**Background**

Tea bars and fair stands want to serve tea in front of their guests without a person tied to the counter. They need a counter-mounted, six-axis collaborative robot arm with a gripper. It takes a serving cup, fills it at a dispenser and pours for guests who stand within its reach, without a fence.

**Goals**

- Carry 6 kg, gripper included, at 914 mm from the shoulder axis.
- Turn at 130°/s or more at base and shoulder, 170°/s at the elbow and 230°/s at the wrist.
- Turn at least 300° each way at the base and the three wrist axes, and 140° at the elbow.
- Hold a porcelain cup 86 mm across its belly, 40 mm high and 250 g when full. The gripper can be set for other vessels from 70 to 100 mm across.
- Change grippers at a rack without help.
- Hold its pose when power fails or the stop button is pressed.
- Be taught by hand-guiding.

**Constraints**

- 1,000 a year, at a works cost of at most €7,000 for arm and gripper, without the cabinet.
- At most 23 kg with gripper and everything that fixes it to the counter.
- Foot within 200 × 240 mm. The counter has six M6 threads in two rows 144 mm apart, at 0, 76 and 176 mm along each row.
- Tool face to ISO 9409-1-50-4-M6, so that customers' other tools fit.
- The existing cabinet supplies 48 V DC, EtherCAT and switched air, as pressure or suction, in 6 mm hoses. Typical power is 250 W.
- IP54, against splashed tea and dust.
- Contact with people to ISO/TS 15066.

# The design

**What 6 kg at arm's length asks**

The pose to size for is the arm stretched out level. The load alone puts 6 × 9.81 × 0.914 = 54 N·m on the shoulder. With the links I estimate 115 N·m at the shoulder, 55 at the elbow and 11 at the first wrist axis, held without end. The base axis is vertical, so its motor has no weight to hold, only masses to speed up.

The links are 418 mm and 398 mm long, and a last step of 98 mm brings the tool axis to 914 mm.

**Three joint sizes for six axes**

One joint size throughout would be cheapest to stock. But the bought gear, motor and brake weigh 2.19 kg in the shoulder's size and 0.58 kg in the wrist's. Three large sets at the wrist add 4.8 kg at about 0.85 m, or 40 N·m. The shoulder would then hold 155 N·m, more than its motor can. Six different sizes would spoil the cost. So base and shoulder share one size (120 mm barrel), the elbow has its own (96 mm), and the three wrist axes share the third (78 mm).

An in-line wrist would need drives packed into the forearm. An offset wrist uses the same joint three times, at the price of standing 122 mm to the side.

**A hollow joint, built on the bench**

A planetary gear with 5 arcminutes of play would let the cup wander 1.3 mm at 914 mm. I take strain wave gears, 101:1, with frameless motors round a hollow shaft.

A closed motor bears about 16 kPa of shear at its air gap for long. With 78% gear efficiency, the shoulder gives 16 kPa × π/2 × 0.052² × 0.023 × 101 × 0.78 = 123 N·m. The same sum gives 62 N·m at the elbow and 14 at the wrist. In the two larger sizes the front bearing lies wholly inside the gear's hat, which leaves more length to the motor.

| | Base, shoulder | Elbow | Wrist |
|---|---|---|---|
| Held, estimated | 115 N·m | 55 | 11 |
| Motor, lasting | 123 | 62 | 14 |
| Joint peak | 200 | 107 | 36 |
| Brake × 101 | 202 | 121 | 40 |

For speed, the shoulder needs 115 N·m × 2.27 rad/s / 0.78 = 335 W at 130°/s, and has 400 W. The elbow needs 209 W of its 250.

Two magnet rings, one on the motor and one on the output, are read by a single board. The encoders stay powered when the drives are cut.

**Joining links without a clamp band**

Each joint's output flange slides into the neighbouring link's spigot and is screwed from all round. The joint's housing then slides over and hides the screws. At the shoulder, 18 M4 screws at 2.4 kN each, with friction of 0.15 at 49 mm radius, carry 318 N·m against a peak of 200; at the base, the arm's tilting moment uses much of what is left, and the sum of both is outstanding. At the wrist, 12 M3 screws at 1.4 kN carry 77 N·m against 36. The flange is turned from 7075, for the sake of these threads.

The 1.5 mm seam is closed by a rubber wiper whose lip runs radially, so the seam's width doesn't change its preload.

**Castings, and one plain tube**

Housings milled from solid would turn most of the bar into chips. Pressure-die tools are dear for 1,000 a year, and the hollow upper arm needs a lost core. So housings, upper arm and forearm root are gravity die cast in A356, then milled at their seats and painted.

The upper arm has 4.5 mm walls and a waist of about 80 mm. There, even the full 200 N·m gives 200,000 / 19,100 = about 10 MPa.

The forearm is a stock 6061 tube, 50 × 42 mm, which saves another cored casting. At its screwed end, with a row of six countersunk holes taken out, 107 N·m gives about 25 MPa before stress concentration, which a fatigue sum must add. Two like PC-ABS shells from one mould snap round it.

**A foot for the counter's threads**

The outermost threads lie 114 mm from the middle of their pattern. A round flange that reached them would be over 228 mm across and break the 200 mm limit. So a milled plate, 172 × 206 × 12 mm, takes the six M6 screws, and a turned base 150 mm across bolts to it with four M8.

**Wires inside, hoses outside**

Power and EtherCAT run from drive board to drive board through tubes of 18 mm bore, or 10 mm in the wrist. A straight wire can't take a full turn each way, so at every axis but the elbow the wires make a loose turn round the axis that winds and unwinds.

Air needs three hoses: two for the tool changer and one for the fingers. Three 6 mm hoses fill a 13 mm circle, which doesn't pass the wrist's tube. They hang outside in one sleeve, tied at three places, with slack for every axis.

**Holding porcelain**

Rigid jaws touch a bellied cup at few points and need force control. Four soft silicone fingers give way instead: air pressure curls them in and suction spreads them. Set at 55 mm from the axis, their faces stand 43 mm out, at the cup's belly.

With a friction of 0.5, a 250 g cup needs 0.25 × 9.81 / (4 × 0.5) = 1.2 N from each finger. A finger's 0.25 N·m gives about 8 N at the belly, 31 mm down. The fingers slide in slots: vessels of 70 and 100 mm need them at 47 and 62 mm, and the slots allow 31 to 70.

A bought pneumatic changer sits between the ISO flange and the gripper.

**Stopping and keeping cool**

Spring-applied brakes close when their supply is cut. Their released coils take 2 × 7 + 5 + 3 × 4 = 31 W. Holding the load far out costs an estimated 24 W in the shoulder's copper and 19 W in the elbow's. In the two large joints an aluminium bridge leads the transistors' heat past the brake into the motor casing.

Contact is sensed from motor current. Torque sensors in six joints would feel lighter touches, but are left out for their cost. A lit button in the tool flange starts hand-guiding.

**Building and mending**

Each joint is assembled and run in as a cartridge. It is screwed into its link, and its wires are tied and threaded on. Then it and its housing are slid together and screwed from the rear. Caps then close the housings; their screws lie under a taped disc. The robot cable unplugs through a 60 mm hand hole under the unbolted base, so changing it opens no joint.

**Check against the brief**

- **6 kg at 914 mm:** not shown yet. For a load centred at the tool face, the estimate leaves only 7% in hand at the shoulder, or 3% by the motor's rated 1.5 N·m. Turning the wrist outward, to 948 mm, takes 2 N·m of that. A sum of the pieces' moments and a heat run must confirm it; else the shoulder needs a longer motor. The first wrist axis has 3 N·m left, or 51 mm more lever for 6 kg, so it can't hold a full load centred in the fingers for long. This stays open: it needs a stronger joint, or the buyer's consent to less load out there. The controller has to read that motor's thermistor and stop the arm on its brakes before the winding overheats.
- **Speeds:** met by the drives' ratings, at 150, 190 and 260°/s against 130, 170 and 230.
- **Ranges:** met for each axis by itself, at ±360° and ±160°; the controller must check each move against the shapes of links, gripper and counter, and refuse one that would bring them together. At the ends of travel the wires flex on about 8 mm at the base and 4.6 mm at the last axis, where 9 to 10 is usual. The hose sleeve bends to about 20 mm at the wrist. The wires need roomier coils, or a range nearer the 300° asked. Both wires and sleeve need life tests, and programs shouldn't work there all day.
- **Cup:** grip to be tested.
- **Other vessels:** allowed by the slots, but the finger hoses are cut for one setting, and the feed elbow fits only that; any other needs its own elbow. A second gripper in the rack is the quicker way.
- **Gripper change:** provided for by the changer; to be tested at the rack, which isn't in the model yet.
- **Holding the pose:** met by the brakes at every joint; the drop before they close is to be tested.
- **Hand-guiding:** button fitted; feel to be tested.
- **Mass:** met. The budget is 19.5 kg; the pieces add up to about 20.3 kg, 4% over it but under the 23 kg allowed.
- **Foot and counter threads:** met, 172 × 206 mm of 200 × 240.
- **Tool face:** met: four M6 on 50 mm, boss 63 mm, pin 6 mm.
- **Cabinet supply:** met for bus and hoses. The buyer must say whether it has the three 48 V rails, two switched and one always on, and the brake chopper that the arm needs; the 250 W is to be measured over a serving cycle.
- **IP54:** to be tested; the forearm tube's screwed ends need a seal first.
- **ISO/TS 15066:** missed. At 130°/s the stretched arm's tool face moves at 2.27 × 0.914 = 2.1 m/s, too fast for a loaded arm to touch a guest within the permitted forces. So the controller has to hold arm and gripper to 0.25 m/s while they serve, and to less if the measured forces ask it; a metre's way then takes 4 s. But one board reads both encoders of a joint, and touch is judged from motor current alone, so a single fault can hide a fast arm or a touch, and even a slow arm can crush. Before it serves without a fence, a second channel has to be worked out that watches speed and contact and can cut the torque by itself. It must give a safety-rated speed limit, and a safety-rated stop on contact wherever the arm can touch someone, both set and proven by measuring those forces. The model doesn't have this channel.
- **Cost:** not costed; the parts must be priced against the €7,000. Three joint sizes for six axes, castings, the stock tube and sensing by current serve it.

design.py (build123d, millimetres) builds the pieces and their assembly, and ends with product, the parts list, where each made piece names the folder of its shop programs. Its other words: bodies: what moves as one, the first standing still; joins: how the copies of a body hold; joints: a tree, each at 0 in the pose drawn; couples: gears, screws, belts and cables; order: each copy with the way it comes from, and how far; show: about six seconds of the product at work; stands: false if it is held, hung or bolted down; mounted: what a wall, door or bench holds; yearly: how many are made in a year; spec: the ratings, loads, sizes and flows of such a product; drives: what moves each axis; tools: tool points with their payload; harnesses: wires and cables with their ends, holds and runs, cut to length. Part 1 of 4:

FILE: design.py
"""Six-axis collaborative arm, 6 kg at 914 mm, with a tool changer and a four-finger soft gripper."""

import math
from collections import defaultdict
from dataclasses import dataclass, replace
from functools import cache

from build123d import *


# ---------------------------------------------------------------- axes
SHOULDER_HEIGHT, UPPER_ARM, FOREARM = 96, 418, 398
UPPER_ARM_SIDE, FOREARM_SIDE, WRIST_SIDE = 140, 22.5, 122  # sideways from J1
WRIST_DROP, FLANGE_REACH = 98, 89
POSE = (40, 15, 93.7, 2.5, 46, 75)  # J1 to J6, from straight up
JOINT_GAP, LINK_GAP = 1.5, 1  # the dark seams at a joint and at each end of the upper arm

# ---------------------------------------------------------------- shop sizes
PITCH = {2: 0.4, 2.5: 0.45, 3: 0.5, 4: 0.7, 5: 0.8, 6: 1, 8: 1.25, 10: 1.5}
CLEARANCE = {2.5: 2.9, 3: 3.4, 4: 4.5, 5: 5.5, 6: 6.6, 8: 9}
PILOT_PLAY, SPIGOT_PLAY, BOND_PLAY, CAM_PLAY, KEY_PLAY = 0.04, 0.1, 0.06, 0.025, 0.2  # on the diameter
CLOSE_PLAY, SLIP_PLAY = 0.02, 0.01  # H7/h6 at dowels, carriers and the tool's boss; H6/h5 at the gear, and for the bearing ring that isn't pressed
PRESS, TUBE_PRESS, HUB_PRESS, DOWEL_PRESS, BUSH_PRESS = 0.006, 0.02, 0.03, 0.025, 0.09  # the middle of k5 under a bearing; output tubes and motor hubs, against a shoulder; dowels; acetal
EDGE, CAST_FILLET = 0.5, 2  # lead-in chamfers, and the cores' corners
GASKET_SEAT = 0.8  # spot face under a socket or button on a round wall
SMALL = 2.5  # thread of brakes, boards and caps

# ---------------------------------------------------------------- joints
# Along a joint's axis z runs from the housing's front face to its cap; +x points into the branch.
RING_FRONT, TUBE_FRONT, TUBE_HEAD, LEDGE_T = 3, -8, 1.5, 3
CAM_FRONT, CAM_RING_T, CAM_GROOVE_W, CAM_GROOVE_H = 6, 1, 1.1, 0.45  # the wave generator and its retaining ring
BUSH_WALL, BUSH_SEAT, BUSH_R = 1, 3, 2.5  # the bell mouth of an output tube
WIPER_LIP, WIPER_T, WIPER_STRETCH, WIPER_PRESS = 1.3, 0.85, 0.4, 0.15  # the lip runs so far inside the housing's bore
PLATE_HUB, PLATE_FLANGE, PLATE_PILOT, RETAINER_T, RETAINER_THREAD, END_TURNS, SPRING_ROOM = 3, 3, 2, 1.52, 5.5, 4, 1
BRAKE_PLATE, BRAKE_DISC_T, BRAKE_STROKE = 1.4, 1.6, 0.15
SENSOR_H, SENSOR_GAP, MAGNET_T, TUBE_BEARING_W = 0.9, 0.6, 0.8, 4
HUB_CLEAR, HUB_FLOOR, HUB_GAP, HUB_SEAT, OUTPUT_HUB_T, SET_SCREW = 1, 1.5, 0.5, 6, 3.6, (2, 6)  # the two encoder hubs, from the brake rearward
CARRIER_T, CARRIER_LAND, CARRIER_PILOT, CARRIER_GRIP, CARRIER_TURN, BOARD_DOWEL = 6.5, 1, 1.5, 16.2, 15, (2.5, 6)  # its screws and dowels lie so far round from the posts
OUTPUT_TRACKS = 1.5, 4.5  # of the output's magnet ring, from its rim
ENCODER_T, SPACER, SPACER_STUD, BOARD_T = 1, 5, 4.5, 1.6
BRIDGE_ANGLE, BRIDGE_RADII, BRIDGE_SCREW_R, BRIDGE_W, BRIDGE_T, BRIDGE_GRIP, GAP_PAD = 120, (9.8, 31.8, 39.8), 35.6, 12, 4, 15.5, (18, 10, 2.5)  # heat bridge
BRACKET_T, BRACKET_BEND, BRACKET_W, TONGUE_W, TONGUE_DROP = 1.52, 1.6, 6, 3, 7.6
POST_ANGLES, FLAT_ANGLES = (60, 180, 300), (0, 120, 240)  # the boards' posts, and their flats for the leads
BRAKE_LEAD_ANGLE, LEAD_SLOT = 222, 7.94
CAP_TILT, CAP_HEIGHT, CAP_LAND, CAP_WALL, DISC_SINK, DISC_CROWN = 9, 7, 1.3, 2, 1, 1.2
CAP_SEAT, CAP_LEAD_IN, RIM_DEPTH, LUG_W, WELL_R, SPOT_FACE = 5.5, 0.6, 9.5, 5.6, 2.7, 1  # the lead-in slopes at 30 degrees
CAP_LIP, CAP_CORD, CAP_GROOVE, CAP_SQUEEZE = 5, 1.5, (-4, -2), 0.25
PRY_W, PRY_IN, PRY_H = 6, 1.6, 0.6  # notches for a screwdriver under a cap's rim and under its disc


@dataclass(frozen=True, eq=False)
class Boards:
    """The drive and encoder boards of a joint"""
    name: str
    r: float
    flat: float
    hole: float
    post_r: float
    window: float  # between the carrier's legs
    output_ring: tuple  # inside and outside of the encoders' magnet rings
    motor_ring: tuple
    bundle: float  # room for the wires beside the bracket's tongues
    sockets: dict  # x, y and turn on the drive board


LARGE_BOARDS = Boards("large", r=33, flat=29.5, hole=16, post_r=29.5, window=33, output_ring=(23, 36), motor_ring=(42, 48), bundle=6,
                      sockets={"tube power": (3, -15, 90), "tube bus": (8.2, 13.5, 90), "branch power": (23, -9.5, 0), "branch bus": (23.5, 9.5, 270),
                               "motor": (-1.4, 20.8, 210), "thermistor": (5, 27.5, 0), "brake": (-22, -11, 90), "serial": (-25.5, 10, 90)})
SMALL_BOARDS = Boards("small", r=27, flat=23.5, hole=11, post_r=23.5, window=24, output_ring=(14, 27), motor_ring=(33, 39), bundle=5.2,
                      sockets={"tube power": (2.8, 10.5, 90), "tube bus": (1.9, -9.7, 0), "branch power": (18.8, 7.6, 180), "branch bus": (19, -7.9, 90),
                               "motor": (-13, 12, 270), "thermistor": (-3.5, 16.5, 0), "brake": (-19.5, -7.5, 90), "serial": (4, 22, 0)})


@dataclass(frozen=True)
class Size:
    """One of the three joint sizes, named for its gear."""
    name: str
    # outside
    barrel_r: float
    branch_z: float
    rim_r: float
    disc_r: float
    disc_x: float
    # housing and spigot
    wall: float
    opening_r: float
    seat_r: float
    lug_r: float
    lug_angles: tuple  # of the cap's screws, between the ways to the cartridge's
    web: float
    mount_pcd: float
    mount_angles: tuple
    spigot_d: float
    spigot_bore: float
    spigot_end: float
    radial_z: float
    radial_screws: int  # they clamp the spigot on the output flange, and so carry the joint's torque
    flange_front: float
    flange_play: float  # in the spigot; the screws draw it shut
    # gear
    m: float
    gear_d: float
    gear_pcd: float
    gear_screws: int
    gear_front: float
    gear_rear: float
    ring_d: float
    ring_pcd: float
    ring_screws: int
    flex_d: float
    hub_d: float
    # shaft, bearings and seal
    shaft_d: float
    shaft_bore: float
    journal_d: float
    collar_d: float
    bearing: str
    bearing_d: float
    bearing_w: float
    sink: float  # of the front bearing and its retaining plate into the gear's hat, which makes room for a longer motor
    boss_d: float
    retainer_d: float
    retainer_pcd: float
    recess_d: float
    seal_d: float
    seal_w: float
    tail_d: float
    tube_d: float
    tube_bore: float
    tube_bearing: str
    tube_bearing_d: float
    # motor and brake
    stator_d: float
    stator_bore: float
    stator_len: float
    casing_d: float
    pilot_d: float  # centres the casing on the bearing plate
    casing_flange: float
    casing_end: float
    brake_d: float
    brake_len: float
    magnet_len: float
    brake_pcd: float
    lead_angle: float
    # boards
    boards: Boards
    drive: str
    inlet: str  # the supply comes through the tube, or through the branch

    bore = property(lambda s: s.gear_d + 1)
    outlet = property(lambda s: "branch" if s.inlet == "tube" else "tube")
    plate_rear = property(lambda s: s.gear_rear + PLATE_FLANGE)
    pilot_rear = property(lambda s: s.plate_rear + PLATE_PILOT)
    plate_floor = property(lambda s: s.plate_rear - 1)
    collar_front = property(lambda s: s.plate_floor - s.sink)
    hub_front = property(lambda s: s.gear_rear - PLATE_HUB)
    web_front = property(lambda s: s.plate_rear + s.casing_flange)
    web_rear = property(lambda s: s.web_front + s.web)
    stator_front = property(lambda s: s.collar_front + 4)
    stator_rear = property(lambda s: s.stator_front + s.stator_len)
    stack_front = property(lambda s: s.stator_front + END_TURNS)
    stack_rear = property(lambda s: s.stator_rear - END_TURNS)
    casing_floor = property(lambda s: s.stator_rear + 1)
    brake_front = property(lambda s: s.casing_floor + s.casing_end)
    collar_rear = property(lambda s: s.brake_front - SPRING_ROOM - s.bearing_w)
    brake_rear = property(lambda s: s.brake_front + s.brake_len)
    disc_front = property(lambda s: s.brake_rear - BRAKE_PLATE - BRAKE_DISC_T)
    neck_d = property(lambda s: s.tube_bearing_d + 4)
    neck_flats = property(lambda s: s.neck_d - 1.4)
    neck_front = property(lambda s: s.disc_front - 0.2)
    neck_rear = property(lambda s: s.brake_rear + HUB_CLEAR)
    hub_floor = property(lambda s: s.neck_rear + HUB_FLOOR)
    tube_bearing_z = property(lambda s: s.hub_floor - TUBE_BEARING_W)
    tail_rear = property(lambda s: s.tube_bearing_z - HUB_GAP)
    tail_front = property(lambda s: s.tail_rear - HUB_SEAT)
    magnet_z = property(lambda s: s.hub_floor + HUB_GAP + OUTPUT_HUB_T)
    tube_rear = property(lambda s: s.magnet_z + MAGNET_T)
    encoder_z = property(lambda s: s.tube_rear + SENSOR_GAP + SENSOR_H)
    carrier_seat = property(lambda s: s.casing_d - 2)
    drive_z = property(lambda s: s.encoder_z + ENCODER_T + SPACER)
    bracket_z = property(lambda s: s.drive_z + BOARD_T + SPACER)
    cam_rear = property(lambda s: s.gear_front - 2)
    flats = property(lambda s: s.journal_d + 0.2)
    lead_r = property(lambda s: s.stator_d / 2 - 2.5)


L = Size("25", barrel_r=60, branch_z=60, rim_r=55, disc_r=42, disc_x=5,
         wall=3.5, opening_r=50.5, seat_r=52.7, lug_r=32, lug_angles=(52, 172, 292), web=8, mount_pcd=92, mount_angles=(20, 40),
         spigot_d=106, spigot_bore=98, spigot_end=12.5, radial_z=6.8, radial_screws=18, flange_front=-4, flange_play=0.05,
         m=4, gear_d=110, gear_pcd=102, gear_screws=12, gear_front=17, gear_rear=36,
         ring_d=85, ring_pcd=77, ring_screws=12, flex_d=63, hub_d=60,
         shaft_d=30, shaft_bore=22, journal_d=28, collar_d=33.5, bearing="6806", bearing_d=42, bearing_w=7,
         sink=3, boss_d=54, retainer_d=55, retainer_pcd=48, recess_d=56,
         seal_d=35, seal_w=4, tail_d=25, tube_d=20, tube_bore=18, tube_bearing="6704", tube_bearing_d=27,
         stator_d=78, stator_bore=53, stator_len=31, casing_d=81, pilot_d=83, casing_flange=9, casing_end=5,
         brake_d=62, brake_len=14, magnet_len=8.5, brake_pcd=54, lead_angle=97, boards=LARGE_BOARDS, drive="large", inlet="tube")
M = Size("20", barrel_r=48, branch_z=55, rim_r=43, disc_r=34.5, disc_x=1,
         wall=3.2, opening_r=39.8, seat_r=41.2, lug_r=28.5, lug_angles=(52, 172, 292), web=6, mount_pcd=73.5, mount_angles=(20, 40),
         spigot_d=87, spigot_bore=81, spigot_end=10.5, radial_z=5.7, radial_screws=18, flange_front=-3, flange_play=0.03,
         m=3, gear_d=90, gear_pcd=84, gear_screws=12, gear_front=14, gear_rear=31,
         ring_d=70, ring_pcd=62, ring_screws=12, flex_d=51, hub_d=52,
         shaft_d=25, shaft_bore=21, journal_d=24, collar_d=28.5, bearing="6805", bearing_d=37, bearing_w=7,
         sink=3, boss_d=47.5, retainer_d=48, retainer_pcd=42, recess_d=49,
         seal_d=32, seal_w=4, tail_d=23, tube_d=20, tube_bore=18, tube_bearing="6704", tube_bearing_d=27,
         stator_d=63, stator_bore=44, stator_len=25, casing_d=66, pilot_d=67, casing_flange=7, casing_end=4,
         brake_d=52, brake_len=14, magnet_len=8.5, brake_pcd=46, lead_angle=120, boards=LARGE_BOARDS, drive="elbow", inlet="branch")
S = Size("14", barrel_r=39, branch_z=45, rim_r=37, disc_r=28.5, disc_x=1,
         wall=3, opening_r=34, seat_r=35.2, lug_r=24, lug_angles=(103, 283), web=5, mount_pcd=61.5, mount_angles=(30,),
         spigot_d=67, spigot_bore=61, spigot_end=10.5, radial_z=5.7, radial_screws=12, flange_front=-3, flange_play=0.03,
         m=3, gear_d=70, gear_pcd=64, gear_screws=6, gear_front=14, gear_rear=26,
         ring_d=50, ring_pcd=44, ring_screws=8, flex_d=36, hub_d=40,
         shaft_d=17, shaft_bore=13, journal_d=16, collar_d=19.5, bearing="6803", bearing_d=26, bearing_w=5,
         sink=0, boss_d=30, retainer_d=41, retainer_pcd=33, recess_d=43,
         seal_d=22, seal_w=3, tail_d=15, tube_d=12, tube_bore=10, tube_bearing="6701", tube_bearing_d=18,
         stator_d=50, stator_bore=29, stator_len=17, casing_d=54, pilot_d=50, casing_flange=6, casing_end=4,
         brake_d=41, brake_len=11, magnet_len=6, brake_pcd=35, lead_angle=120, boards=SMALL_BOARDS, drive="small", inlet="branch")


@dataclass(frozen=True)
class LinkFace:
    """A screwed face between a housing and the upper arm. The screws lean toward the barrel's two open ends, through which a straight driver reaches them"""
    pilot: float
    dowel_r: float
    m: float
    spot_d: float
    spots: tuple  # of the screws in each quarter: along the barrel, and across it


SHOULDER_FACE, ELBOW_FACE = LinkFace(66, 48.5, 5, 10, ((38, 13), (24, 32))), LinkFace(48, 37.5, 4, 8.5, ((28, 10), (20, 22)))
FACE_T, PILOT_H, SCREW_LEAN, SCREW_GRIP = 9, 3, 25, 7


@dataclass(frozen=True)
class Housing:
    """A T-shaped joint housing. Its branch ends in a screwed face, in a stub for the forearm's tube, or else in a spigot for the next joint."""
    size: Size
    rim_z: float
    shoulder: float
    branch_r: float
    branch_len: float
    blend: float
    face: LinkFace = None
    stub: bool = False
    shoulder_tilt: float = CAP_TILT
    set_back: float = 0  # of the branch, toward the cap

    branch_z = property(lambda h: h.size.branch_z + h.set_back)
    spigot = property(lambda h: not (h.face or h.stub))


BASE_HOUSING = Housing(L, rim_z=131, shoulder=12, branch_r=59, branch_len=UPPER_ARM_SIDE - L.branch_z - JOINT_GAP, blend=8)
SHOULDER_HOUSING = replace(BASE_HOUSING, branch_len=73, face=SHOULDER_FACE)
ELBOW_HOUSING = Housing(M, rim_z=116, shoulder=33, branch_r=47, branch_len=61, blend=8, face=ELBOW_FACE, shoulder_tilt=30)
FOREARM_HOUSING = Housing(S, rim_z=100, shoulder=14, branch_r=36, branch_len=43.5, blend=4, stub=True, set_back=WRIST_SIDE - WRIST_DROP - FOREARM_SIDE)
WRIST_HOUSING = Housing(S, rim_z=93, shoulder=9.5, branch_r=38, branch_len=WRIST_DROP - S.branch_z - JOINT_GAP, blend=6)  # so short that J6's cap passes the forearm
LABEL_ANGLE, LABEL_ARC, LABEL_Z, LABEL_H = 152, 66, 8, 62

# ---------------------------------------------------------------- links
ARM_LEN = UPPER_ARM - SHOULDER_HOUSING.branch_len - ELBOW_HOUSING.branch_len
ARM_ROWS = ((59, LINK_GAP), (55.5, 37), (45.5, 87), (40, 142), (43.5, 207), (47, ARM_LEN - LINK_GAP))  # radius, height
ARM_WALL, ARM_FLANGE, SEAM_RING_T = 4.5, 9, 1.2
ROOT_LEN, ROOT_WALL = 68, 3.5
ROOT_DROP = UPPER_ARM_SIDE - M.branch_z - FOREARM_SIDE
FOREARM_LEN = FOREARM - ROOT_LEN - FOREARM_HOUSING.branch_len
SHELL_GAP, SHELL_WALL = 0.3, 2
SHELL_ROWS = ((36, SHELL_GAP), (33, 55), (30, FOREARM_LEN / 2), (33, FOREARM_LEN - 55), (36, FOREARM_LEN - SHELL_GAP))
SPAR_D, SPAR_BORE, SPAR_SEAT = 50, 42, 43
STUB_LEN, STUB_BORE, STUB_FACE_T, STUB_ROWS, STUB_SCREWS, STUB_KEY_Z, KEY_NOTCH = 23, 30, 8, (7.5, 17), 6, 3.5, 4.5  # the tube's seat at each end
CLIP_AT, SADDLE_AT, PEG_AT = (38, FOREARM_LEN - 38), (62, 112, FOREARM_LEN - 112, FOREARM_LEN - 62), FOREARM_LEN / 2  # alike from either end
CLIP_W, CLIP_T, CLIP_STAGGER, CLIP_BARB, CLIP_RAMP, CLIP_PRELOAD = 10, 1.6, 7, 0.8, 30, 0.08
CATCH_W, CATCH_LEN, CATCH_DEPTH, PEG_D, PEG_DEPTH = 6.35, 26, 1.5, 6, 2

# ---------------------------------------------------------------- holds of the hoses' sleeve
SLEEVE_D, STRAP_W, STRAP_HEADS = 19.6, 4.8, (225, 90)
STRAP_AT, STRAP_TURN, EYE_TURN, EYE_TILT = 132, 14, 94, -9
MOUNT_W, MOUNT_BRIDGE, MOUNT_H = 20, 10, 4.5
WRIST_TIE_ANGLE, WRIST_TIE_Z, WRIST_TIE_TURN = 280, 66, -50  # under J4's barrel
ARM_TIE_ANGLE, ARM_TIE_SHARE, ARM_TIE_TURN = 228, 0.35, 27  # behind the upper arm, at that share of its length

# ---------------------------------------------------------------- base
PLATE_SIZE, PLATE_CENTRE, PLATE_SCREWS = (172, 206, 12), (7, -5), ((-72, 72), (-88, -12, 88))
BASE_D, BASE_FLANGE, BASE_NECK_D, BASE_COLLAR, BASE_PCD = 150, 18, 115, 6, 135
BASE_TOP = SHOULDER_HEIGHT - L.branch_z
BASE_BEVEL, NECK_BLEND = 2, 2.5  # on the top edges of flange and table plate; between flange and neck
NOTCH_W, NOTCH_FLOOR = 14.3, 10
CABLE_ANGLE, CABLE_Z, CABLE_D, GROMMET_D = 8, 9.5, 10.5, 13
BASE_FLOOR, HAND_HOLE, COVER_H, CLAMP_R, CLAMP_SCREWS, CLAMP_FOOT = 4.2, 60, 4, 35.5, 21, 6
SADDLE_ANGLE, SADDLE_W, SADDLE_H, SADDLE_FOOT, SADDLE_SCREW = 200, 8, 4.8, 2, 7.5  # for the tie that takes J1's twist off the plugs in the base
TIE_MOUNT_ANGLE, TIE_MOUNT_W, TIE_W, TIE_T = 4, 15, 3.6, 1.1
TIE_MOUNT_T, TIE_SLOT_H, TIE_LOOP = 1.5, 1.6, (14, 6)
BEZEL = {GROMMET_D: 15, 12: 14, 8: 11}  # of a grommet, button or socket, by its hole

# ---------------------------------------------------------------- tool flange, ISO 9409-1-50-4-M6; z runs out of the tool face
ISO_BOSS, ISO_PCD, ISO_RECESS, ISO_PIN = 63, 50, 31.5, 6
FLANGE_D, FLANGE_LEN = 76, FLANGE_REACH - S.branch_z
BOSS_H, RECESS_H, FLANGE_FLOOR, TOOL_BOARD_R, TOOL_POST_R = 6.5, 6.5, 14, 24, 20.5
TOOL_POST_ANGLES = (90, 200, 340)
BUTTON_ANGLE, TOOL_SOCKET_ANGLE, BUTTON_Z = 334, 110, -22
TOOL_SOCKETS = {"J1": (3, 13, 0), "J2": (11.5, 2, 90), "J3": (-4, -12, 0)}  # on the tool board
TOOL_TIE, TIE_HOLES = (-15, 0), 6  # two holes in the tool board, for the tie that takes J6's twist off the plug

# ---------------------------------------------------------------- gripper
ADAPTER_D, ADAPTER_T, ADAPTER_SKIRT = 74, 11, 6
CHANGER_D, MASTER_T, TOOL_SIDE_T, CHANGER_PCD, CHANGER_PILOT = 66, 20, 15, 52, 20
CHANGER_FLAT_ANGLE, CHANGER_FLAT, PORT_ANGLES, PORT_Z = 292, 30.5, (242, 348, 90), 11  # the last port feeds the fingers
CHANGER_TURN = 19  # its screws fall between the flange's
FEED_Z, PASSAGE_R, PASSAGE_D = 6, 22, 2.5  # the air's way through the changer
TOP_D, TOP_T, TOP_PILOT, RACK_NOTCH, RACK_PCD = 72, 7, 2, 4.8, 70
POST_D, POST_LEN, POST_STUD, POST_PCD = 7, 40, 6, 56
CROSS_R, CROSS_W, CROSS_T, CROSS_POINT, CROSS_CORNER, CROSS_EDGE = 94, 44, 6.35, 7, 6, 2
SLOT_W, SLOT_FROM, SLOT_TO = 22, 18, 83
FINGER_R, HOLDER_SIZE, TONGUE_H = 55, (22, 30, 23), 2
HOLDER_FLOOR, STEM_SIZE, STEM_R, PLUG_LIP, PLUG_HEAD = 2, (13, 21), 4, 1.5, 3
NECK_H, NECK_WALL, NECK_PLAY, BEAD_H, BEAD_SQUEEZE = 7.5, 3, 0.1, 3, 0.5
BOLT_NECK, BOLT_THREAD, BOLT_RELIEF, BOLT_LEN, NOSE_BORE, NOSE_RING, NOSE_RING_Z, NOSE_GROOVE = (16, 3.8), 17.5, 2.5, 27, 7.5, (5, 1.5), -24.5, 2
RIB_SIZE, SPINE_SIZE, RIB_PITCH, RIBS, FINGER_LEN, FINGER_WALL = (25, 34), (17, 26), 11, 4, 56, 1.8
TREAD_PITCH, TREAD_R, TREADS, PAD_W, TIP_W = 4.4, 0.8, 12, 28, 14
BOLT_HEAD, BOLT_KEY, BOLT_COLLAR = 7, 19, (27, 1.5)
HOSE_D, HOSE_BORE, HOSE_DEPTH, UNION_D, UNION_REACH = 6, 4, 11, 11, 16  # push-in fittings; the hose goes so deep into them
ELBOW_D, ELBOW_H, ELBOW_REACH = 12.5, 10, 16
CARTRIDGE_D, CARTRIDGE_RIM, RELEASE_H, PLUG_IN_H = 10, 1.5, 2.5, 12
CARTRIDGE_SEAT, CARTRIDGE_PRESS, COLLET_GRIP = 7.5, 0.03, 0.02
UNION_PCD, UNION_EYE_T, UNION_SPACER = 22, 6, 20
SLOT_PLAY, CUP_SINK, CUP_WALL = 0.3, 11, 2.5
CUP_ROWS = ((36, 0), (37, 4), (41, 11), (43.2, 20), (39, 31), (25, 38))  # radius, depth below the rim
CUP_FOOT, CUP_HANDLE, CUP_TURN = (46, 2), (48, 18, 13, 2.5), 45  # across, high; from the axis, below the rim, radius of loop and of section; toward its lip
TOP_Z = ADAPTER_T + MASTER_T + TOOL_SIDE_T
CROSS_Z = TOP_Z + TOP_T + POST_LEN
FINGER_Z = CROSS_Z + CROSS_T + HOLDER_SIZE[2]
UNION_Z = CROSS_Z - BOLT_HEAD - CARTRIDGE_RIM - RELEASE_H - PLUG_IN_H

DOWN = (Align.CENTER, Align.CENTER, Align.MAX)
UP = (Align.CENTER, Align.CENTER, Align.MIN)
FLIP = Rot(180, 0, 0)


# ================================================================ features
def frame(origin, x, z):
    return Plane(origin, x, z).location


def polar(r, angle, z=0):
    return Vector(r * math.cos(math.radians(angle)), r * math.sin(math.radians(angle)), z)


def spaced(count, half_step=False):
    return [360 / count * (k + half_step / 2) for k in range(count)]


def on_circle(pcd, angles, z, way=1):
    """Places on a bolt circle, on a face that looks along +z (way 1) or -z."""
    return [frame(polar(pcd / 2, a, z), (1, 0, 0), (0, 0, way)) for a in angles]


def on_rim(d, angles, z):
    """Places that look radially out of a cylinder."""
    return [frame(polar(d / 2, a, z), (0, 0, -1), polar(1, a)) for a in angles]


@dataclass
class Holes:
    """Like holes. Each place lies on the face, with its z pointing out of the metal."""
    name: str
    places: list
    d: float
    depth: float
    through: bool = True
    thread: float = 0
    pitch: float = 0
    reamed: bool = False
    full: float = 0  # depth of a blind thread or reamed seat
    sink: float = 0
    counterbore: tuple = None


def clear(name, places, m, depth, **more):
    return Holes(name, places, CLEARANCE[m], depth, **more)


def tapped(name, places, m, depth, through=True, pitch=0):
    pitch = pitch or PITCH[m]
    core = round(m - pitch, 2 if m < 3 else 1)
    return Holes(name, places, core, depth if through else depth + 2 * pitch, through, m, pitch, full=depth)


def reamed(name, places, d, depth, through=True):
    return Holes(name, places, d, depth if through else depth + 1, through, reamed=True, full=depth)


def gasket_seat(place, thread):
    return Holes("gasket seat", [place * Pos(0, 0, GASKET_SEAT)], BEZEL[thread] + 0.5, GASKET_SEAT, through=False)


def drill(*patterns):
    """Cuts holes in the piece that is being built."""
    over = 0.1
    for h in patterns:
        with Locations(*[place * Pos(0, 0, over) for place in h.places]):
            if h.full and not h.through:
                Cylinder((h.d - 0.2 * h.reamed) / 2, h.depth + over, align=DOWN, mode=Mode.SUBTRACT)
            Cylinder((h.thread or h.d) / 2, (h.full or h.depth) + over, align=DOWN, mode=Mode.SUBTRACT)
            if h.sink:
                Cone(h.d / 2 - over, h.sink / 2 + over, (h.sink - h.d) / 2 + 2 * over, align=DOWN, mode=Mode.SUBTRACT)
            if h.counterbore:
                Cylinder(h.counterbore[0] / 2, h.counterbore[1] + over, align=DOWN, mode=Mode.SUBTRACT)


@dataclass
class Turned:
    """A turned section: from z = front, steps of (diameter, z at which it ends) outside and inside."""
    front: float
    outside: list
    inside: list
    edge: float = EDGE

    def line(self, steps, way):
        """Radius and z along one side, each outside corner chamfered and each press seat led in. way is 1 outside and -1 in the bore."""
        points, z = [], self.front
        for k, (d, end) in enumerate(steps):
            rises = [way * (d - steps[j][0]) / 2 if 0 <= j < len(steps) else 99 for j in (k - 1, k + 1)]
            (a, a_long), (b, b_long) = ((rise, 0.8) if 0 < rise < 0.2 else [min(self.edge, max(rise, 0) * 0.4) * (d > 0)] * 2 for rise in rises)
            points += [(round(r, 4), round(at, 4)) for r, at in ((d / 2 - way * a, z), (d / 2, z + a_long), (d / 2, end - b_long), (d / 2 - way * b, end))]
            z = end
        return list(dict.fromkeys(points))

    outer = property(lambda t: t.line(t.outside, 1))
    inner = property(lambda t: t.line(t.inside, -1))
    rear = property(lambda t: t.outside[-1][1])
    sketch = property(lambda t: half_section(t.outer + t.inner[::-1]))


def half_section(points):
    with BuildSketch(Plane.XZ, mode=Mode.PRIVATE) as sketch:
        Polygon(*points, align=None)
    return sketch.sketch


def waisted(rows, inset=0):
    """Half section of a link whose radius flows through its rows."""
    points = [(r - inset, z) for r, z in rows]
    with BuildSketch(Plane.XZ, mode=Mode.PRIVATE) as sketch:
        with BuildLine():
            Spline(*points)
            Polyline(points[-1], (0, points[-1][1]), (0, points[0][1]), points[0])
        make_face()
    return sketch.sketch


def ring(outside, inside, z0, z1, mode=Mode.ADD, at=Location()):
    """Adds or cuts a plain ring, or a disc if inside is 0."""
    with BuildSketch(Plane(at).offset(z0), mode=Mode.PRIVATE) as sketch:
        Circle(outside / 2)
        if inside:
            Circle(inside / 2, mode=Mode.SUBTRACT)
    extrude(sketch.sketch, z1 - z0, mode=mode)


# ================================================================ joint cartridge
def radial_places(s, d):
    return on_rim(d, spaced(s.radial_screws, True), s.radial_z)


def mount_places(s, z, way=1):
    return on_circle(s.mount_pcd, [a + b for a in spaced(6) for b in s.mount_angles], z, way)


def mount_dowel(s, z, way=1):
    return on_circle(s.mount_pcd, [120 if len(s.mount_angles) > 1 else 105], z, way)


def key_place(s, way=1):
    """The one dowel that clocks a joint on its link; it has play there, and carries no load."""
    return on_circle((s.ring_d + s.spigot_bore) / 2, [0], s.flange_front, way)


def tube_seat(s):
    return s.tube_d + 2 * BUSH_WALL


def output_flange_section(s):
    return Turned(TUBE_FRONT + TUBE_HEAD, [(tube_seat(s) + 6, s.flange_front), (s.spigot_bore - s.flange_play, s.spigot_end)],
                  [(tube_seat(s), RING_FRONT - s.seal_w), (s.seal_d, RING_FRONT), (s.ring_d + CLOSE_PLAY, s.spigot_end)])


def output_flange_holes(s):
    return [clear("gear ring screws", on_circle(s.ring_pcd, spaced(s.ring_screws), s.flange_front, -1), s.m, RING_FRONT - s.flange_front),
            reamed("dowel", key_place(s, -1), s.m - DOWEL_PRESS, 10 - LEDGE_T, through=False),
            tapped("radial screws", radial_places(s, s.spigot_bore), s.m, (s.spigot_bore - s.ring_d) / 2 + 0.2)]


@cache
def make_output_flange(s):
    with BuildPart() as flange:
        revolve(output_flange_section(s).sketch)
        drill(*output_flange_holes(s))
    return flange.part


def output_tube_section(s):
    """Pressed into the output flange up to its head; its far end runs in a bearing."""
    return Turned(TUBE_FRONT, [(tube_seat(s) + 2, TUBE_FRONT + TUBE_HEAD), (tube_seat(s) + TUBE_PRESS, RING_FRONT - s.seal_w), (s.tube_d - SLIP_PLAY, s.tube_rear)],
                  [(s.tube_bore + 2 * BUSH_WALL, TUBE_FRONT + BUSH_SEAT + 0.2), (s.tube_bore, s.tube_rear)], 0.3)


@cache
def make_output_tube(s):
    with BuildPart() as tube:
        revolve(output_tube_section(s).sketch)
    return tube.part


@cache
def make_cable_bush(bore):
    """Pressed into the output tube's mouth: the wires turn off over its round acetal face."""
    r, seat, rim = bore / 2, (bore + BUSH_PRESS) / 2 + BUSH_WALL, bore / 2 + BUSH_R + 1
    with BuildPart() as bush:
        with BuildSketch(Plane.XZ) as section:
            Polygon((r, -BUSH_R), (rim, -BUSH_R), (rim, 0), (seat, 0), (seat, BUSH_SEAT - 0.5), (seat - 0.2, BUSH_SEAT), (r, BUSH_SEAT), align=None)
            for corner, radius in ((0, BUSH_R), (-1, 0.8)):
                fillet(section.vertices().group_by(Axis.Y)[0].sort_by(Axis.X)[corner], radius)
        revolve()
    return bush.part


def rotor_shaft_section(s):
    """Seal journal, cam seat, bearing seat, the rotor's shoulder and seat, bearing seat, and the tail for the motor hub."""
    seat = s.shaft_d + PRESS
    return Turned(RING_FRONT - s.seal_w + 0.6,
                  [(s.journal_d, RING_FRONT + 1), (s.shaft_d - CAM_PLAY, s.collar_front - s.bearing_w), (seat, s.collar_front), (s.collar_d, s.stack_front - 2),
                   (s.collar_d + 2, s.stack_front), (s.collar_d, s.collar_rear), (seat, s.collar_rear + s.bearing_w),
                   (s.shaft_d - PILOT_PLAY, s.tail_front), (s.tail_d + HUB_PRESS, s.tail_rear)], [(s.shaft_bore, s.tail_rear)], 0.3)


def cam_groove(s):
    """Diameter and ends of the groove for the wave generator's retaining ring."""
    return s.shaft_d - 2 * CAM_GROOVE_H, CAM_FRONT - CAM_RING_T, CAM_FRONT - CAM_RING_T + CAM_GROOVE_W


def two_flats(across, z0, z1):
    with Locations(*on_rim(across, (90, 270), (z0 + z1) / 2)):
        Box(z1 - z0, across, 2, align=UP, mode=Mode.SUBTRACT)


@cache
def make_rotor_shaft(s):
    with BuildPart() as shaft:
        revolve(rotor_shaft_section(s).sketch)
        ring(s.collar_d, *cam_groove(s), Mode.SUBTRACT)
        two_flats(s.flats, RING_FRONT, s.cam_rear)  # for the wave generator
    return shaft.part


def bearing_plate_section(s):
    """The front bearing reaches into the gear's hat, and its retaining plate lies in a recess. Where these are sunk, the stator's end turns stand inside the pilot."""
    seat = s.collar_front - s.bearing_w
    recess = [(s.recess_d, s.plate_floor), (s.stator_d, s.pilot_rear)] if s.sink else [(s.recess_d, s.pilot_rear)]
    return Turned(seat - 2, [(s.boss_d, s.hub_front), (s.hub_d - SLIP_PLAY, s.gear_rear), (s.gear_d, s.plate_rear), (s.pilot_d - PILOT_PLAY, s.pilot_rear)],
                  [(s.bearing_d - 4, seat), (s.bearing_d + SLIP_PLAY, s.collar_front), *recess])


def retainer_places(s, z):
    return on_circle(s.retainer_pcd, POST_ANGLES, z)


def bearing_plate_holes(s):
    return [clear("gear screws", on_circle(s.gear_pcd, spaced(s.gear_screws), s.plate_rear), s.m, PLATE_FLANGE),
            tapped("retainer screws", retainer_places(s, s.collar_front), SMALL, RETAINER_THREAD if s.sink else s.collar_front - s.hub_front, through=not s.sink)]


@cache
def make_bearing_plate(s):
    with BuildPart() as plate:
        revolve(bearing_plate_section(s).sketch)
        drill(*bearing_plate_holes(s))
    return plate.part


@cache
def make_retaining_plate(s):
    with BuildPart() as plate:
        ring(s.retainer_d, s.bearing_d - 4, 0, RETAINER_T)
        drill(clear("screws", retainer_places(s, RETAINER_T), SMALL, RETAINER_T))
    return plate.part


def end_turn_room(s):
    """Outside and inside of the groove in the casing's floor; the rear bearing's hub stands inside the stator's end turns."""
    return s.stator_d - 1.6, s.bearing_d + 3


def motor_casing_section(s):
    pilot_seat = [(s.pilot_d, s.pilot_rear + EDGE)] if s.sink else []
    return Turned(s.plate_rear, [(s.bore - SPIGOT_PLAY, s.web_front), (s.casing_d, s.brake_front - CARRIER_PILOT - 0.3), (s.carrier_seat - CLOSE_PLAY, s.brake_front)],
                  [*pilot_seat, (s.stator_d, s.stack_rear), (end_turn_room(s)[0], s.collar_rear), (s.bearing_d + CLOSE_PLAY, s.brake_front)], 0.3)


def beside_posts(pcd, turn, z):
    return on_circle(pcd, [a + turn for a in POST_ANGLES], z)


def brake_screws(s, z):
    return beside_posts(s.brake_pcd, -25, z)


def carrier_screws(s, z):
    return beside_posts(s.casing_d - 6.6, CARRIER_TURN, z)


def motor_casing_holes(s):
    return [tapped("gear screws", on_circle(s.gear_pcd, spaced(s.gear_screws), s.plate_rear, -1), s.m, s.casing_flange),
            tapped("housing screws", mount_places(s, s.plate_rear, -1), s.m, s.casing_flange),
            reamed("dowel", mount_dowel(s, s.plate_rear, -1), 3 - DOWEL_PRESS, s.casing_flange),
            tapped("brake screws", brake_screws(s, s.brake_front), SMALL, s.casing_end + 1, through=False),
            tapped("carrier screws", carrier_screws(s, s.brake_front), SMALL, 4.5, through=False),
            *[tapped("heat bridge", on_circle(2 * BRIDGE_SCREW_R, [BRIDGE_ANGLE], s.brake_front), 3, s.casing_end + 1, through=False)] * (s is L)]


@cache
def make_motor_casing(s):
    with BuildPart() as casing:
        revolve(motor_casing_section(s).sketch)
        ring(*end_turn_room(s), s.collar_rear, s.casing_floor, Mode.SUBTRACT)
        drill(*motor_casing_holes(s))
        with BuildSketch(Plane.XY.offset(s.stator_rear)):  # way out for the motor leads
            SlotCenterPoint(polar(s.lead_r + 5, s.lead_angle), polar(s.lead_r + 1, s.lead_angle), LEAD_SLOT)
        extrude(amount=s.casing_end + 1, mode=Mode.SUBTRACT)
    return casing.part


def post_places(b, z):
    return beside_posts(2 * b.post_r, 0, z)


def board_dowels(b, z):
    return beside_posts(2 * b.post_r, -CARRIER_TURN, z)[:2]


def board_carrier_section(s):
    return Turned(s.brake_front - CARRIER_PILOT, [(s.casing_d, s.encoder_z)],
                  [(s.carrier_seat, s.brake_front), (s.brake_d + 0.6, s.encoder_z - CARRIER_T), (s.boards.motor_ring[1] + 2.6, s.encoder_z)], 0.3)


def board_carrier_holes(s):
    height, (d, length) = s.encoder_z - s.brake_front, BOARD_DOWEL
    return [clear("screws", carrier_screws(s, s.encoder_z), SMALL, height, counterbore=(4.8, height - CARRIER_GRIP)),
            tapped("board posts", post_places(s.boards, s.encoder_z), SMALL, SPACER_STUD, through=False),
            reamed("board dowels", board_dowels(s.boards, s.encoder_z), d - DOWEL_PRESS, length - 2 * ENCODER_T, through=False)]


def carrier_windows(s):
    """Front and rear of what is cut away at each flat: beneath the ring for the leads, and above it for the board's tracks."""
    return (s.brake_front - CARRIER_PILOT, s.encoder_z - CARRIER_T), (s.encoder_z - CARRIER_LAND, s.encoder_z)


@cache
def make_board_carrier(s):
    """A ring round the encoder hubs, on three legs that are centred on the motor casing: one turned length sets the sensors' height."""
    b = s.boards
    with BuildPart() as carrier:
        revolve(board_carrier_section(s).sketch)
        with BuildSketch():
            RegularPolygon(b.flat, 3, major_radius=False, rotation=POST_ANGLES[0])
        extrude(amount=s.encoder_z, mode=Mode.INTERSECT)
        for z0, z1 in carrier_windows(s):
            with Locations(*on_rim(0, FLAT_ANGLES, (z0 + z1) / 2)):
                Box(z1 - z0, b.window, s.casing_d, align=UP, mode=Mode.SUBTRACT)
        drill(*board_carrier_holes(s))
    return carrier.part


@cache
def make_joint_board(b, thickness, dowelled=False):
    with BuildPart() as board:
        with BuildSketch():
            Circle(b.r)
            RegularPolygon(b.flat, 3, major_radius=False, rotation=POST_ANGLES[0], mode=Mode.INTERSECT)
            Circle(b.hole / 2, mode=Mode.SUBTRACT)
        extrude(amount=thickness)
        drill(Holes("posts", post_places(b, thickness), SMALL + 0.2, thickness))
        if dowelled:
            drill(Holes("dowels", board_dowels(b, thickness), BOARD_DOWEL[0] + PILOT_PLAY, thickness))
    return board.part


BRIDGE_H = L.drive_z + BOARD_T + GAP_PAD[2] + BRIDGE_T - L.brake_front


def heat_bridge_outline():
    tip, inner, outer = BRIDGE_RADII
    return [(inner, 0), (outer, 0), (outer, BRIDGE_H), (tip, BRIDGE_H), (tip, BRIDGE_H - BRIDGE_T), (inner, BRIDGE_H - BRIDGE_T)]


def heat_bridge_hole():
    return clear("screw", [Pos(BRIDGE_SCREW_R, 0, BRIDGE_H)], 3, BRIDGE_H, counterbore=(6, BRIDGE_H - BRIDGE_GRIP))


@cache
def make_heat_bridge():
    """Leads the heat of J1's and J2's transistors past the brake into the motor casing."""
    with BuildPart() as bridge:
        extrude(half_section(heat_bridge_outline()), BRIDGE_W / 2, both=True)
        drill(heat_bridge_hole())
    return bridge.part


def motor_hub_section(s):
    """Pressed on the rotor shaft's tail, up to its shoulder. Its neck drives the brake disc and holds the output tube's bearing; its steel lip stands between the two magnet rings."""
    inside, outside = s.boards.motor_ring
    return Turned(s.tail_front, [(s.tail_d + 3, s.neck_front), (s.neck_d, s.neck_rear), (inside, s.magnet_z - 0.9), (outside, s.magnet_z), (inside - BOND_PLAY, s.tube_rear)],
                  [(s.tail_d, s.tail_rear), (s.tube_bearing_d - 2, s.tube_bearing_z), (s.tube_bearing_d - PRESS, s.hub_floor), (inside - 2, s.tube_rear)], 0.2)


def set_screw_places(s, d, angles=(0, 90)):
    return on_rim(d, angles, s.magnet_z - OUTPUT_HUB_T / 2)


def motor_hub_holes(s):
    """Three screws in its floor jack it off against the brake's end plate; a key reaches the output hub's set screws through its wall."""
    inside, outside = s.boards.motor_ring
    return [tapped("jacking screws", on_circle((s.neck_d + inside - 2) / 2, POST_ANGLES, s.neck_rear, -1), SMALL, HUB_FLOOR),
            Holes("key holes", set_screw_places(s, inside, (0, 180)), 1.6, 1.2)]


@cache
def make_motor_hub(s):
    with BuildPart() as hub:
        revolve(motor_hub_section(s).sketch)
        two_flats(s.neck_flats, s.neck_front, s.neck_rear)
        drill(*motor_hub_holes(s))
    return hub.part


def output_hub_section(s):
    """Slides on the output tube, clear of the bearing. A gauge holds its magnet ring level with the motor's while its two set screws are tightened."""
    inside, outside = s.boards.output_ring
    return Turned(s.magnet_z - OUTPUT_HUB_T, [(outside, s.magnet_z), (inside - BOND_PLAY, s.tube_rear)], [(s.tube_d, s.tube_rear)], 0.2)


def output_hub_holes(s):
    outside = s.boards.output_ring[1]
    return tapped("set screws", set_screw_places(s, outside), SET_SCREW[0], (outside - s.tube_d) / 2 + 0.2)


@cache
def make_output_hub(s):
    with BuildPart() as hub:
        revolve(output_hub_section(s).sketch)
        drill(output_hub_holes(s))
    return hub.part


def encoder_socket(b, out, z=0):
    """A place in line with the encoder cable's two sockets, so far outside the boards' flat."""
    return polar(b.flat + out, FLAT_ANGLES[2], z) + polar(2.5, FLAT_ANGLES[2] + 90)


def bracket_span(b):
    """The outer faces of the two tongues that the wires are tied to."""
    return b.bundle / 2, b.flat + 0.6 + BRACKET_T

@cache
def make_cable_bracket(b):
    inner, outer = bracket_span(b)
    post = polar(b.post_r, POST_ANGLES[0])
    with BuildPart() as bracket:
        with BuildSketch(Plane.XZ) as channel:
            with Locations(((inner + outer) / 2, BRACKET_T - TONGUE_DROP)):
                RectangleRounded(outer - inner, 2 * TONGUE_DROP, BRACKET_BEND + BRACKET_T)
                RectangleRounded(outer - inner - 2 * BRACKET_T, 2 * (TONGUE_DROP - BRACKET_T), BRACKET_BEND, mode=Mode.SUBTRACT)
                Rectangle(2 * outer, TONGUE_DROP, align=(Align.CENTER, Align.MAX), mode=Mode.SUBTRACT)
        extrude(channel.sketch, TONGUE_W / 2, both=True)
        with BuildSketch() as bar:
            SlotCenterPoint((post.X, 0), post, BRACKET_W)
        extrude(bar.sketch, BRACKET_T)
        drill(clear("posts", post_places(b, BRACKET_T)[::2], SMALL, BRACKET_T))
    return bracket.part


def wiper_sides(s):
    """Radius and z along the wiper's front and rear, from its bore to the edge of its lip."""
    bore, hub, foot, edge = (s.spigot_d - WIPER_STRETCH) / 2, (s.spigot_d - WIPER_STRETCH) / 2 + WIPER_T, s.barrel_r - 1, s.bore / 2 + WIPER_PRESS
    return ([(bore, -JOINT_GAP), (foot, -JOINT_GAP), (foot, WIPER_T - JOINT_GAP), (hub, WIPER_T - JOINT_GAP), (hub, WIPER_LIP), (edge, WIPER_LIP)],
            [(bore, WIPER_LIP + WIPER_T), (edge - EDGE, WIPER_LIP + WIPER_T)])


@cache
def make_wiper(s):
    """Closes a joint's seam, whatever its width: the lip runs greased in the housing's bore. As moulded; it is stretched onto the link's spigot, and its foot is bonded to the shoulder."""
    front, rear = wiper_sides(s)
    with BuildPart() as seal:
        revolve(half_section(front + rear[::-1]))
    return seal.part


# ---------------------------------------------------------------- its bought units
def double_d(d, flats, z0, z1):
    """Cuts a bore that two flats drive."""
    with BuildSketch(Plane.XY.offset(z0), mode=Mode.PRIVATE) as bore:
        Circle(d / 2)
        Rectangle(2 * d, flats + PILOT_PLAY, mode=Mode.INTERSECT)
    extrude(bore.sketch, z1 - z0, mode=Mode.SUBTRACT)


@cache
def make_flexspline(s):
    """The thin hat of the strain wave gear, with the outer ring of its crossed roller bearing."""
    diaphragm = s.hub_front - 0.5
    with BuildPart() as hat:
        revolve(Turned(s.gear_front, [(s.gear_d, s.gear_rear)], [(s.ring_d + 1.05, diaphragm - 1), (s.flex_d - 1.2, diaphragm), (s.hub_d, s.gear_rear)], 0.3).sketch)
        ring(s.flex_d, s.flex_d - 1.2, RING_FRONT + 1, diaphragm)
        drill(clear("screws", on_circle(s.gear_pcd, spaced(s.gear_screws), s.gear_rear), s.m, s.gear_rear - s.gear_front))
    return hat.part


def gear_ring_holes(s):
    return tapped("output screws", on_circle(s.ring_pcd, spaced(s.ring_screws), RING_FRONT, -1), s.m, 8, through=False)


@cache
def make_gear_ring(s):
    """The rigid ring of the gear, with the inner ring of the crossed roller bearing."""
    end = s.hub_front - 1.55
    with BuildPart() as gear:
        revolve(Turned(RING_FRONT, [(s.ring_d, s.gear_front), (s.ring_d + 1, end)], [(s.flex_d + 0.05, s.cam_rear), (s.flex_d + 2, end)]).sketch)
        drill(gear_ring_holes(s))
    return gear.part


@cache
def make_wave_generator(s):
    """Bonded on the shaft with retaining compound, which also fills the play at the flats."""
    with BuildPart() as cam:
        ring(s.flex_d - 1.25, 0, CAM_FRONT, s.cam_rear)
        ring(0.9 * s.flex_d, 0.8 * s.flex_d, CAM_FRONT, CAM_FRONT + 1, Mode.SUBTRACT)  # the flexible bearing's cage
        ring(s.collar_d, 0, s.cam_rear, s.collar_front - s.bearing_w)  # the hub, which stops on the front bearing's inner ring
        ring(s.shaft_d, 0, s.cam_rear - EDGE, s.collar_front, Mode.SUBTRACT)
        double_d(s.shaft_d, s.flats, RING_FRONT, s.cam_rear)
        drill(tapped("puller", on_circle(2 * s.flex_d / 3, (0, 180), CAM_FRONT, -1), 3, s.cam_rear - CAM_FRONT))
    return cam.part


@cache
def make_cam_ring(s):
    with BuildPart() as clip:
        ring(s.shaft_d + 2.5, cam_groove(s)[0], CAM_FRONT - CAM_RING_T, CAM_FRONT)
        with Locations((0, s.shaft_d / 2, CAM_FRONT)):
            Box(2, 6, 4, mode=Mode.SUBTRACT)
    return clip.part


@cache
def make_stator(s):
    with BuildPart() as stator:
        revolve(Turned(s.stator_front, [(s.stator_d - 2.4, s.stack_front), (s.stator_d - BOND_PLAY, s.stack_rear), (s.stator_d - 2.4, s.stator_rear)],
                       [(s.stator_bore + 4, s.stack_front), (s.stator_bore, s.stack_rear), (s.stator_bore + 4, s.stator_rear)], 0.3).sketch)
    return stator.part


@cache
def make_rotor(s):
    with BuildPart() as rotor:
        revolve(Turned(s.stack_front, [(s.stator_bore - 1, s.stack_rear)], [(s.collar_d + BOND_PLAY, s.stack_rear)], 0.3).sketch)
    return rotor.part


@cache
def make_bearing_ring(bore, d, w, outer):
    """The outer ring carries the balls, as a band that runs in the inner ring's groove"""
    between = bore + 0.32 * (d - bore)
    with BuildPart() as race:
        if outer:
            revolve(Turned(0, [(d, w)], [(between + 0.5, 0.3 * w), (between - 1, 0.7 * w), (between + 0.5, w)], 0.3).sketch)
        else:
            revolve(Turned(0, [(between, 0.3 * w), (between - 1.04, 0.7 * w), (between, w)], [(bore, w)], 0.15).sketch)
    return race.part


def rotor_bearing(s):
    return s.shaft_d, s.bearing_d, s.bearing_w


def tube_bearing(s):
    return s.tube_d, s.tube_bearing_d, TUBE_BEARING_W


@cache
def make_wave_spring(s):
    with BuildPart() as spring:
        ring(s.bearing_d - 0.4, s.bearing_d - 4, s.brake_front - SPRING_ROOM - 0.04, s.brake_front)
    return spring.part


@cache
def make_shaft_seal(s):
    with BuildPart() as seal:  # as fitted; it is sold oversize for its bore, its lip undersize for the shaft
        revolve(Turned(RING_FRONT - s.seal_w, [(s.seal_d, RING_FRONT)], [(s.journal_d + 2, RING_FRONT - 1.5), (s.journal_d, RING_FRONT)], 0.3).sketch)
    return seal.part


def brake_lead(s):
    return polar(s.brake_d / 2 + 2.5, BRAKE_LEAD_ANGLE, s.brake_front + 3)


@cache
def make_brake(s):
    """Magnet with its springs, armature, and end plate on three sleeves; drawn released. Its screws bear on the magnet, in notches."""
    armature, face = s.brake_front + s.magnet_len, s.disc_front - BRAKE_STROKE / 2
    with BuildPart() as brake:
        revolve(Turned(s.brake_front, [(s.brake_d, armature), (s.brake_d - 1, face)], [(s.shaft_d + 2, s.neck_front - 0.7), (s.neck_d + 1.5, face)], 0.3).sketch)
        ring(s.brake_d - 1, s.neck_d + 1.5, face + BRAKE_DISC_T + BRAKE_STROKE, s.brake_rear)
        with Locations(*beside_posts(s.brake_pcd, 25, s.brake_rear)):
            Cylinder(2.2, BRAKE_PLATE + BRAKE_DISC_T + 1, align=DOWN)
        with Locations(Pos(brake_lead(s)) * Rot(0, 0, BRAKE_LEAD_ANGLE) * Pos(-1.5, 0, 0)):
            Box(6, 4, 2.5, align=DOWN)
        drill(clear("screws", brake_screws(s, s.brake_rear), SMALL, s.brake_len, counterbore=(5.4, s.brake_rear - armature)))
    return brake.part


@cache
def make_brake_disc(s):
    with BuildPart() as disc:
        ring(s.brake_pcd - 5.4, 0, s.disc_front, s.disc_front + BRAKE_DISC_T)
        double_d(s.neck_d + SPIGOT_PLAY, s.neck_flats, s.disc_front, s.brake_rear)
    return disc.part


@cache
def make_magnet_ring(inside, outside):
    with BuildPart() as magnet:
        ring(outside, inside, 0, MAGNET_T)
    return magnet.part


@cache
def make_gap_pad():
    with BuildPart() as pad:  # it lies on the board, and the transistors sink into it
        Box(*GAP_PAD, align=UP)
    return pad.part


# ================================================================ housings and caps
def rim_plane(h, depth=0):
    return Plane(Pos(0, 0, h.rim_z) * Rot(0, -CAP_TILT, 0)).offset(-depth)


def branch_end(h):
    """The branch's end face, z pointing out of it."""
    return frame((h.branch_len, 0, h.branch_z), (0, 0, -1), (1, 0, 0))


def spigot_section(s):
    """Takes the output flange of the next joint, whose housing hides it."""
    return Turned(s.flange_front - LEDGE_T, [(s.spigot_d, s.spigot_end)], [(s.ring_d, s.flange_front), (s.spigot_bore, s.spigot_end)])


def spigot_holes(s, at):
    return clear("radial screws", [at * p for p in radial_places(s, s.spigot_d)], s.m, (s.spigot_d - s.spigot_bore) / 2 + 0.3, sink=2.24 * s.m)


def key_hole(s, at, through=True):
    return Holes("joint's dowel", [at * p for p in key_place(s)], s.m + KEY_PLAY, LEDGE_T + (not through), through)


def add_spigot(s, at):
    ring(s.spigot_bore, 0, s.flange_front, 0, Mode.SUBTRACT, at)
    revolve(at * spigot_section(s).sketch, at.z_axis)
    drill(spigot_holes(s, at), key_hole(s, at))


def stub_screws(d):
    return [p for row, z in enumerate(STUB_ROWS) for p in on_rim(d, spaced(STUB_SCREWS, not row), z)]


STUB_KEY = on_rim(SPAR_SEAT, [0], STUB_KEY_Z)[0]


def stub_holes(at):
    wall = (SPAR_SEAT - STUB_BORE) / 2 + 0.2
    return [tapped("tube screws", [at * p for p in stub_screws(SPAR_SEAT)], 4, wall), reamed("dowel", [at * STUB_KEY], 4 - DOWEL_PRESS, wall)]


def add_stub(at):
    """The forearm's tube slides over it, is clocked by a dowel and screwed from all round"""
    revolve(at * Turned(-1, [(SPAR_SEAT - PILOT_PLAY, STUB_LEN)], [(0, STUB_LEN)]).sketch, at.z_axis)
    ring(STUB_BORE, 0, -2, STUB_LEN, Mode.SUBTRACT, at)
    drill(*stub_holes(at))


def face_screws(f, at, back):
    """On each screw's axis, so far from the face toward its head; the z of at points into the upper arm."""
    lean = polar(1, SCREW_LEAN)
    return [at * frame((end * x, side * y, 0), (0, 1, 0), (end * lean.Y, 0, -lean.X)) * Pos(0, 0, back) for end in (1, -1) for x, y in f.spots for side in (1, -1)]


def face_dowel(f, z, way):
    return on_circle(2 * f.dowel_r, [0], z, way)


def cap_screws(s, z=-CAP_SEAT):
    """In the frame of the rim and its cap. They lie under the disc, and go into lugs of the housing"""
    return [Pos(-RIM_DEPTH * math.tan(math.radians(CAP_TILT)), 0, 0) * p for p in on_circle(2 * s.lug_r, s.lug_angles, z)]


def shoulder_rows(h, inset=0):
    """Plane and half axes of each section of the round shoulder, from the barrel to the slanted rim."""
    s, rows = h.size, []
    for t in (0, 0.25, 0.5, 0.75, 1):
        r, tilt = s.barrel_r - inset - (s.barrel_r - s.rim_r) * t * t, h.shoulder_tilt + (CAP_TILT - h.shoulder_tilt) * t
        plane = Plane(Pos(0, 0, h.rim_z - h.shoulder * (1 - t)) * Rot(0, -tilt, 0))
        rows.append((plane, r * math.cos(math.radians(CAP_TILT * t)) / math.cos(math.radians(tilt)), r))
    return rows


@cache
def housing_skin(h):
    """Barrel and branch, blended; the rear rounds off to the slanted rim."""
    s = h.size
    with BuildPart() as skin:
        with BuildSketch(Plane((0, 0, -s.barrel_r), (-1, 0, 0), (0, 0, 1))):
            Circle(s.barrel_r)
        extrude(amount=h.rim_z + 2 * s.barrel_r)
        with BuildSketch(Plane(branch_end(h)).offset(-h.branch_len)):
            Circle(h.branch_r)
        extrude(amount=2 * h.branch_len)
        fillet(skin.edges().filter_by(GeomType.BSPLINE), h.blend)
        split(bisect_by=Plane.XY)
        split(bisect_by=Plane.YZ.offset(h.branch_len), keep=Keep.BOTTOM)
        split(bisect_by=shoulder_rows(h)[0][0], keep=Keep.BOTTOM)
        for plane, *half_axes in shoulder_rows(h):
            with BuildSketch(plane):
                Ellipse(*half_axes, rotation=180)
        loft()
    return skin.part


@cache
def housing_room(h, stock=0):
    """The hollow, with the web that the cartridge is screwed to and the lugs for the cap"""
    s, end = h.size, branch_end(h)
    inside = 2 * (s.barrel_r - s.wall)
    web_r = math.hypot(h.branch_len, h.branch_r) if h.stub else s.barrel_r - 2  # behind a stub the web runs right across the short branch
    throat, face, core_print = ((h.face.pilot - 2 * stock, FACE_T, 15) if h.face else (STUB_BORE, STUB_FACE_T, STUB_LEN + 15) if h.stub
                                else (s.ring_d - 2 * stock, LEDGE_T - s.flange_front - JOINT_GAP, 25))
    with BuildPart() as room:
        ring(inside, 0, s.web_rear, 2 * h.rim_z, at=Rot(0, 0, 180))
        if h.shoulder_tilt > CAP_TILT:  # the wall follows a long shoulder
            split(bisect_by=shoulder_rows(h)[0][0], keep=Keep.BOTTOM)
            for plane, *half_axes in shoulder_rows(h, s.wall):
                with BuildSketch(plane):
                    Ellipse(*half_axes, rotation=180)
            loft()
        split(bisect_by=rim_plane(h, RIM_DEPTH), keep=Keep.BOTTOM)
        ring(2 * s.opening_r, 0, s.web_rear, h.rim_z + s.barrel_r / 3)
        ring(s.bore - 2 * stock, 0, -15, s.web_front)
        with BuildPart() as branch:
            ring(2 * h.branch_r - 8, 0, -h.branch_len, -face, at=end)
            fillet(branch.faces().sort_by(Axis.X)[-1].edges(), CAST_FILLET)
        ring(2 * web_r, 0, s.web_front, s.web_rear + SPOT_FACE, Mode.SUBTRACT)
        ring(s.bore, 0, s.web_front - stock, s.web_rear, Mode.SUBTRACT)
        ring(s.casing_d + 1 - 2 * stock, 0, 0, h.rim_z)
        ring(throat, 0, -face, core_print, at=end)
        with BuildSketch(rim_plane(h, RIM_DEPTH)):
            for place, angle in zip(cap_screws(s, 0), s.lug_angles):
                SlotCenterPoint(place.position + polar(s.rim_r - s.lug_r, angle), place.position, LUG_W)
        extrude(amount=RIM_DEPTH - CAP_SEAT + stock, mode=Mode.SUBTRACT)
    return room.part


def housing_holes(h):
    """By the side they are made from."""
    s, f, end = h.size, h.face, branch_end(h)
    holes = {"front": [clear("cartridge screws", mount_places(s, s.web_front, -1), s.m, s.web), Holes("dowel", mount_dowel(s, s.web_front, -1), 3.1, s.web + SPOT_FACE)],
             "web": [Holes("screw seats", mount_places(s, s.web_rear + SPOT_FACE), HEADS["ISO4762"][s.m][0] + 0.3, SPOT_FACE, through=False)],
             "rim": [tapped("cap screws", [rim_plane(h).location * p for p in cap_screws(s)], SMALL, RIM_DEPTH - CAP_SEAT)]}
    if h.spigot:
        return holes | {"radial": [spigot_holes(s, end * Pos(0, 0, JOINT_GAP))]}
    if h.stub:
        return holes | {"radial": stub_holes(end)}
    return holes | {"branch": [Holes("dowel", [end * p for p in face_dowel(f, 0, 1)], 4.1, FACE_T)],
                    "leaning": [Holes("link screw seats", face_screws(f, end, 2 * SCREW_GRIP), f.spot_d, SCREW_GRIP, through=False),
                                clear("link screws", face_screws(f, end, SCREW_GRIP), f.m, SCREW_GRIP + 2)]}
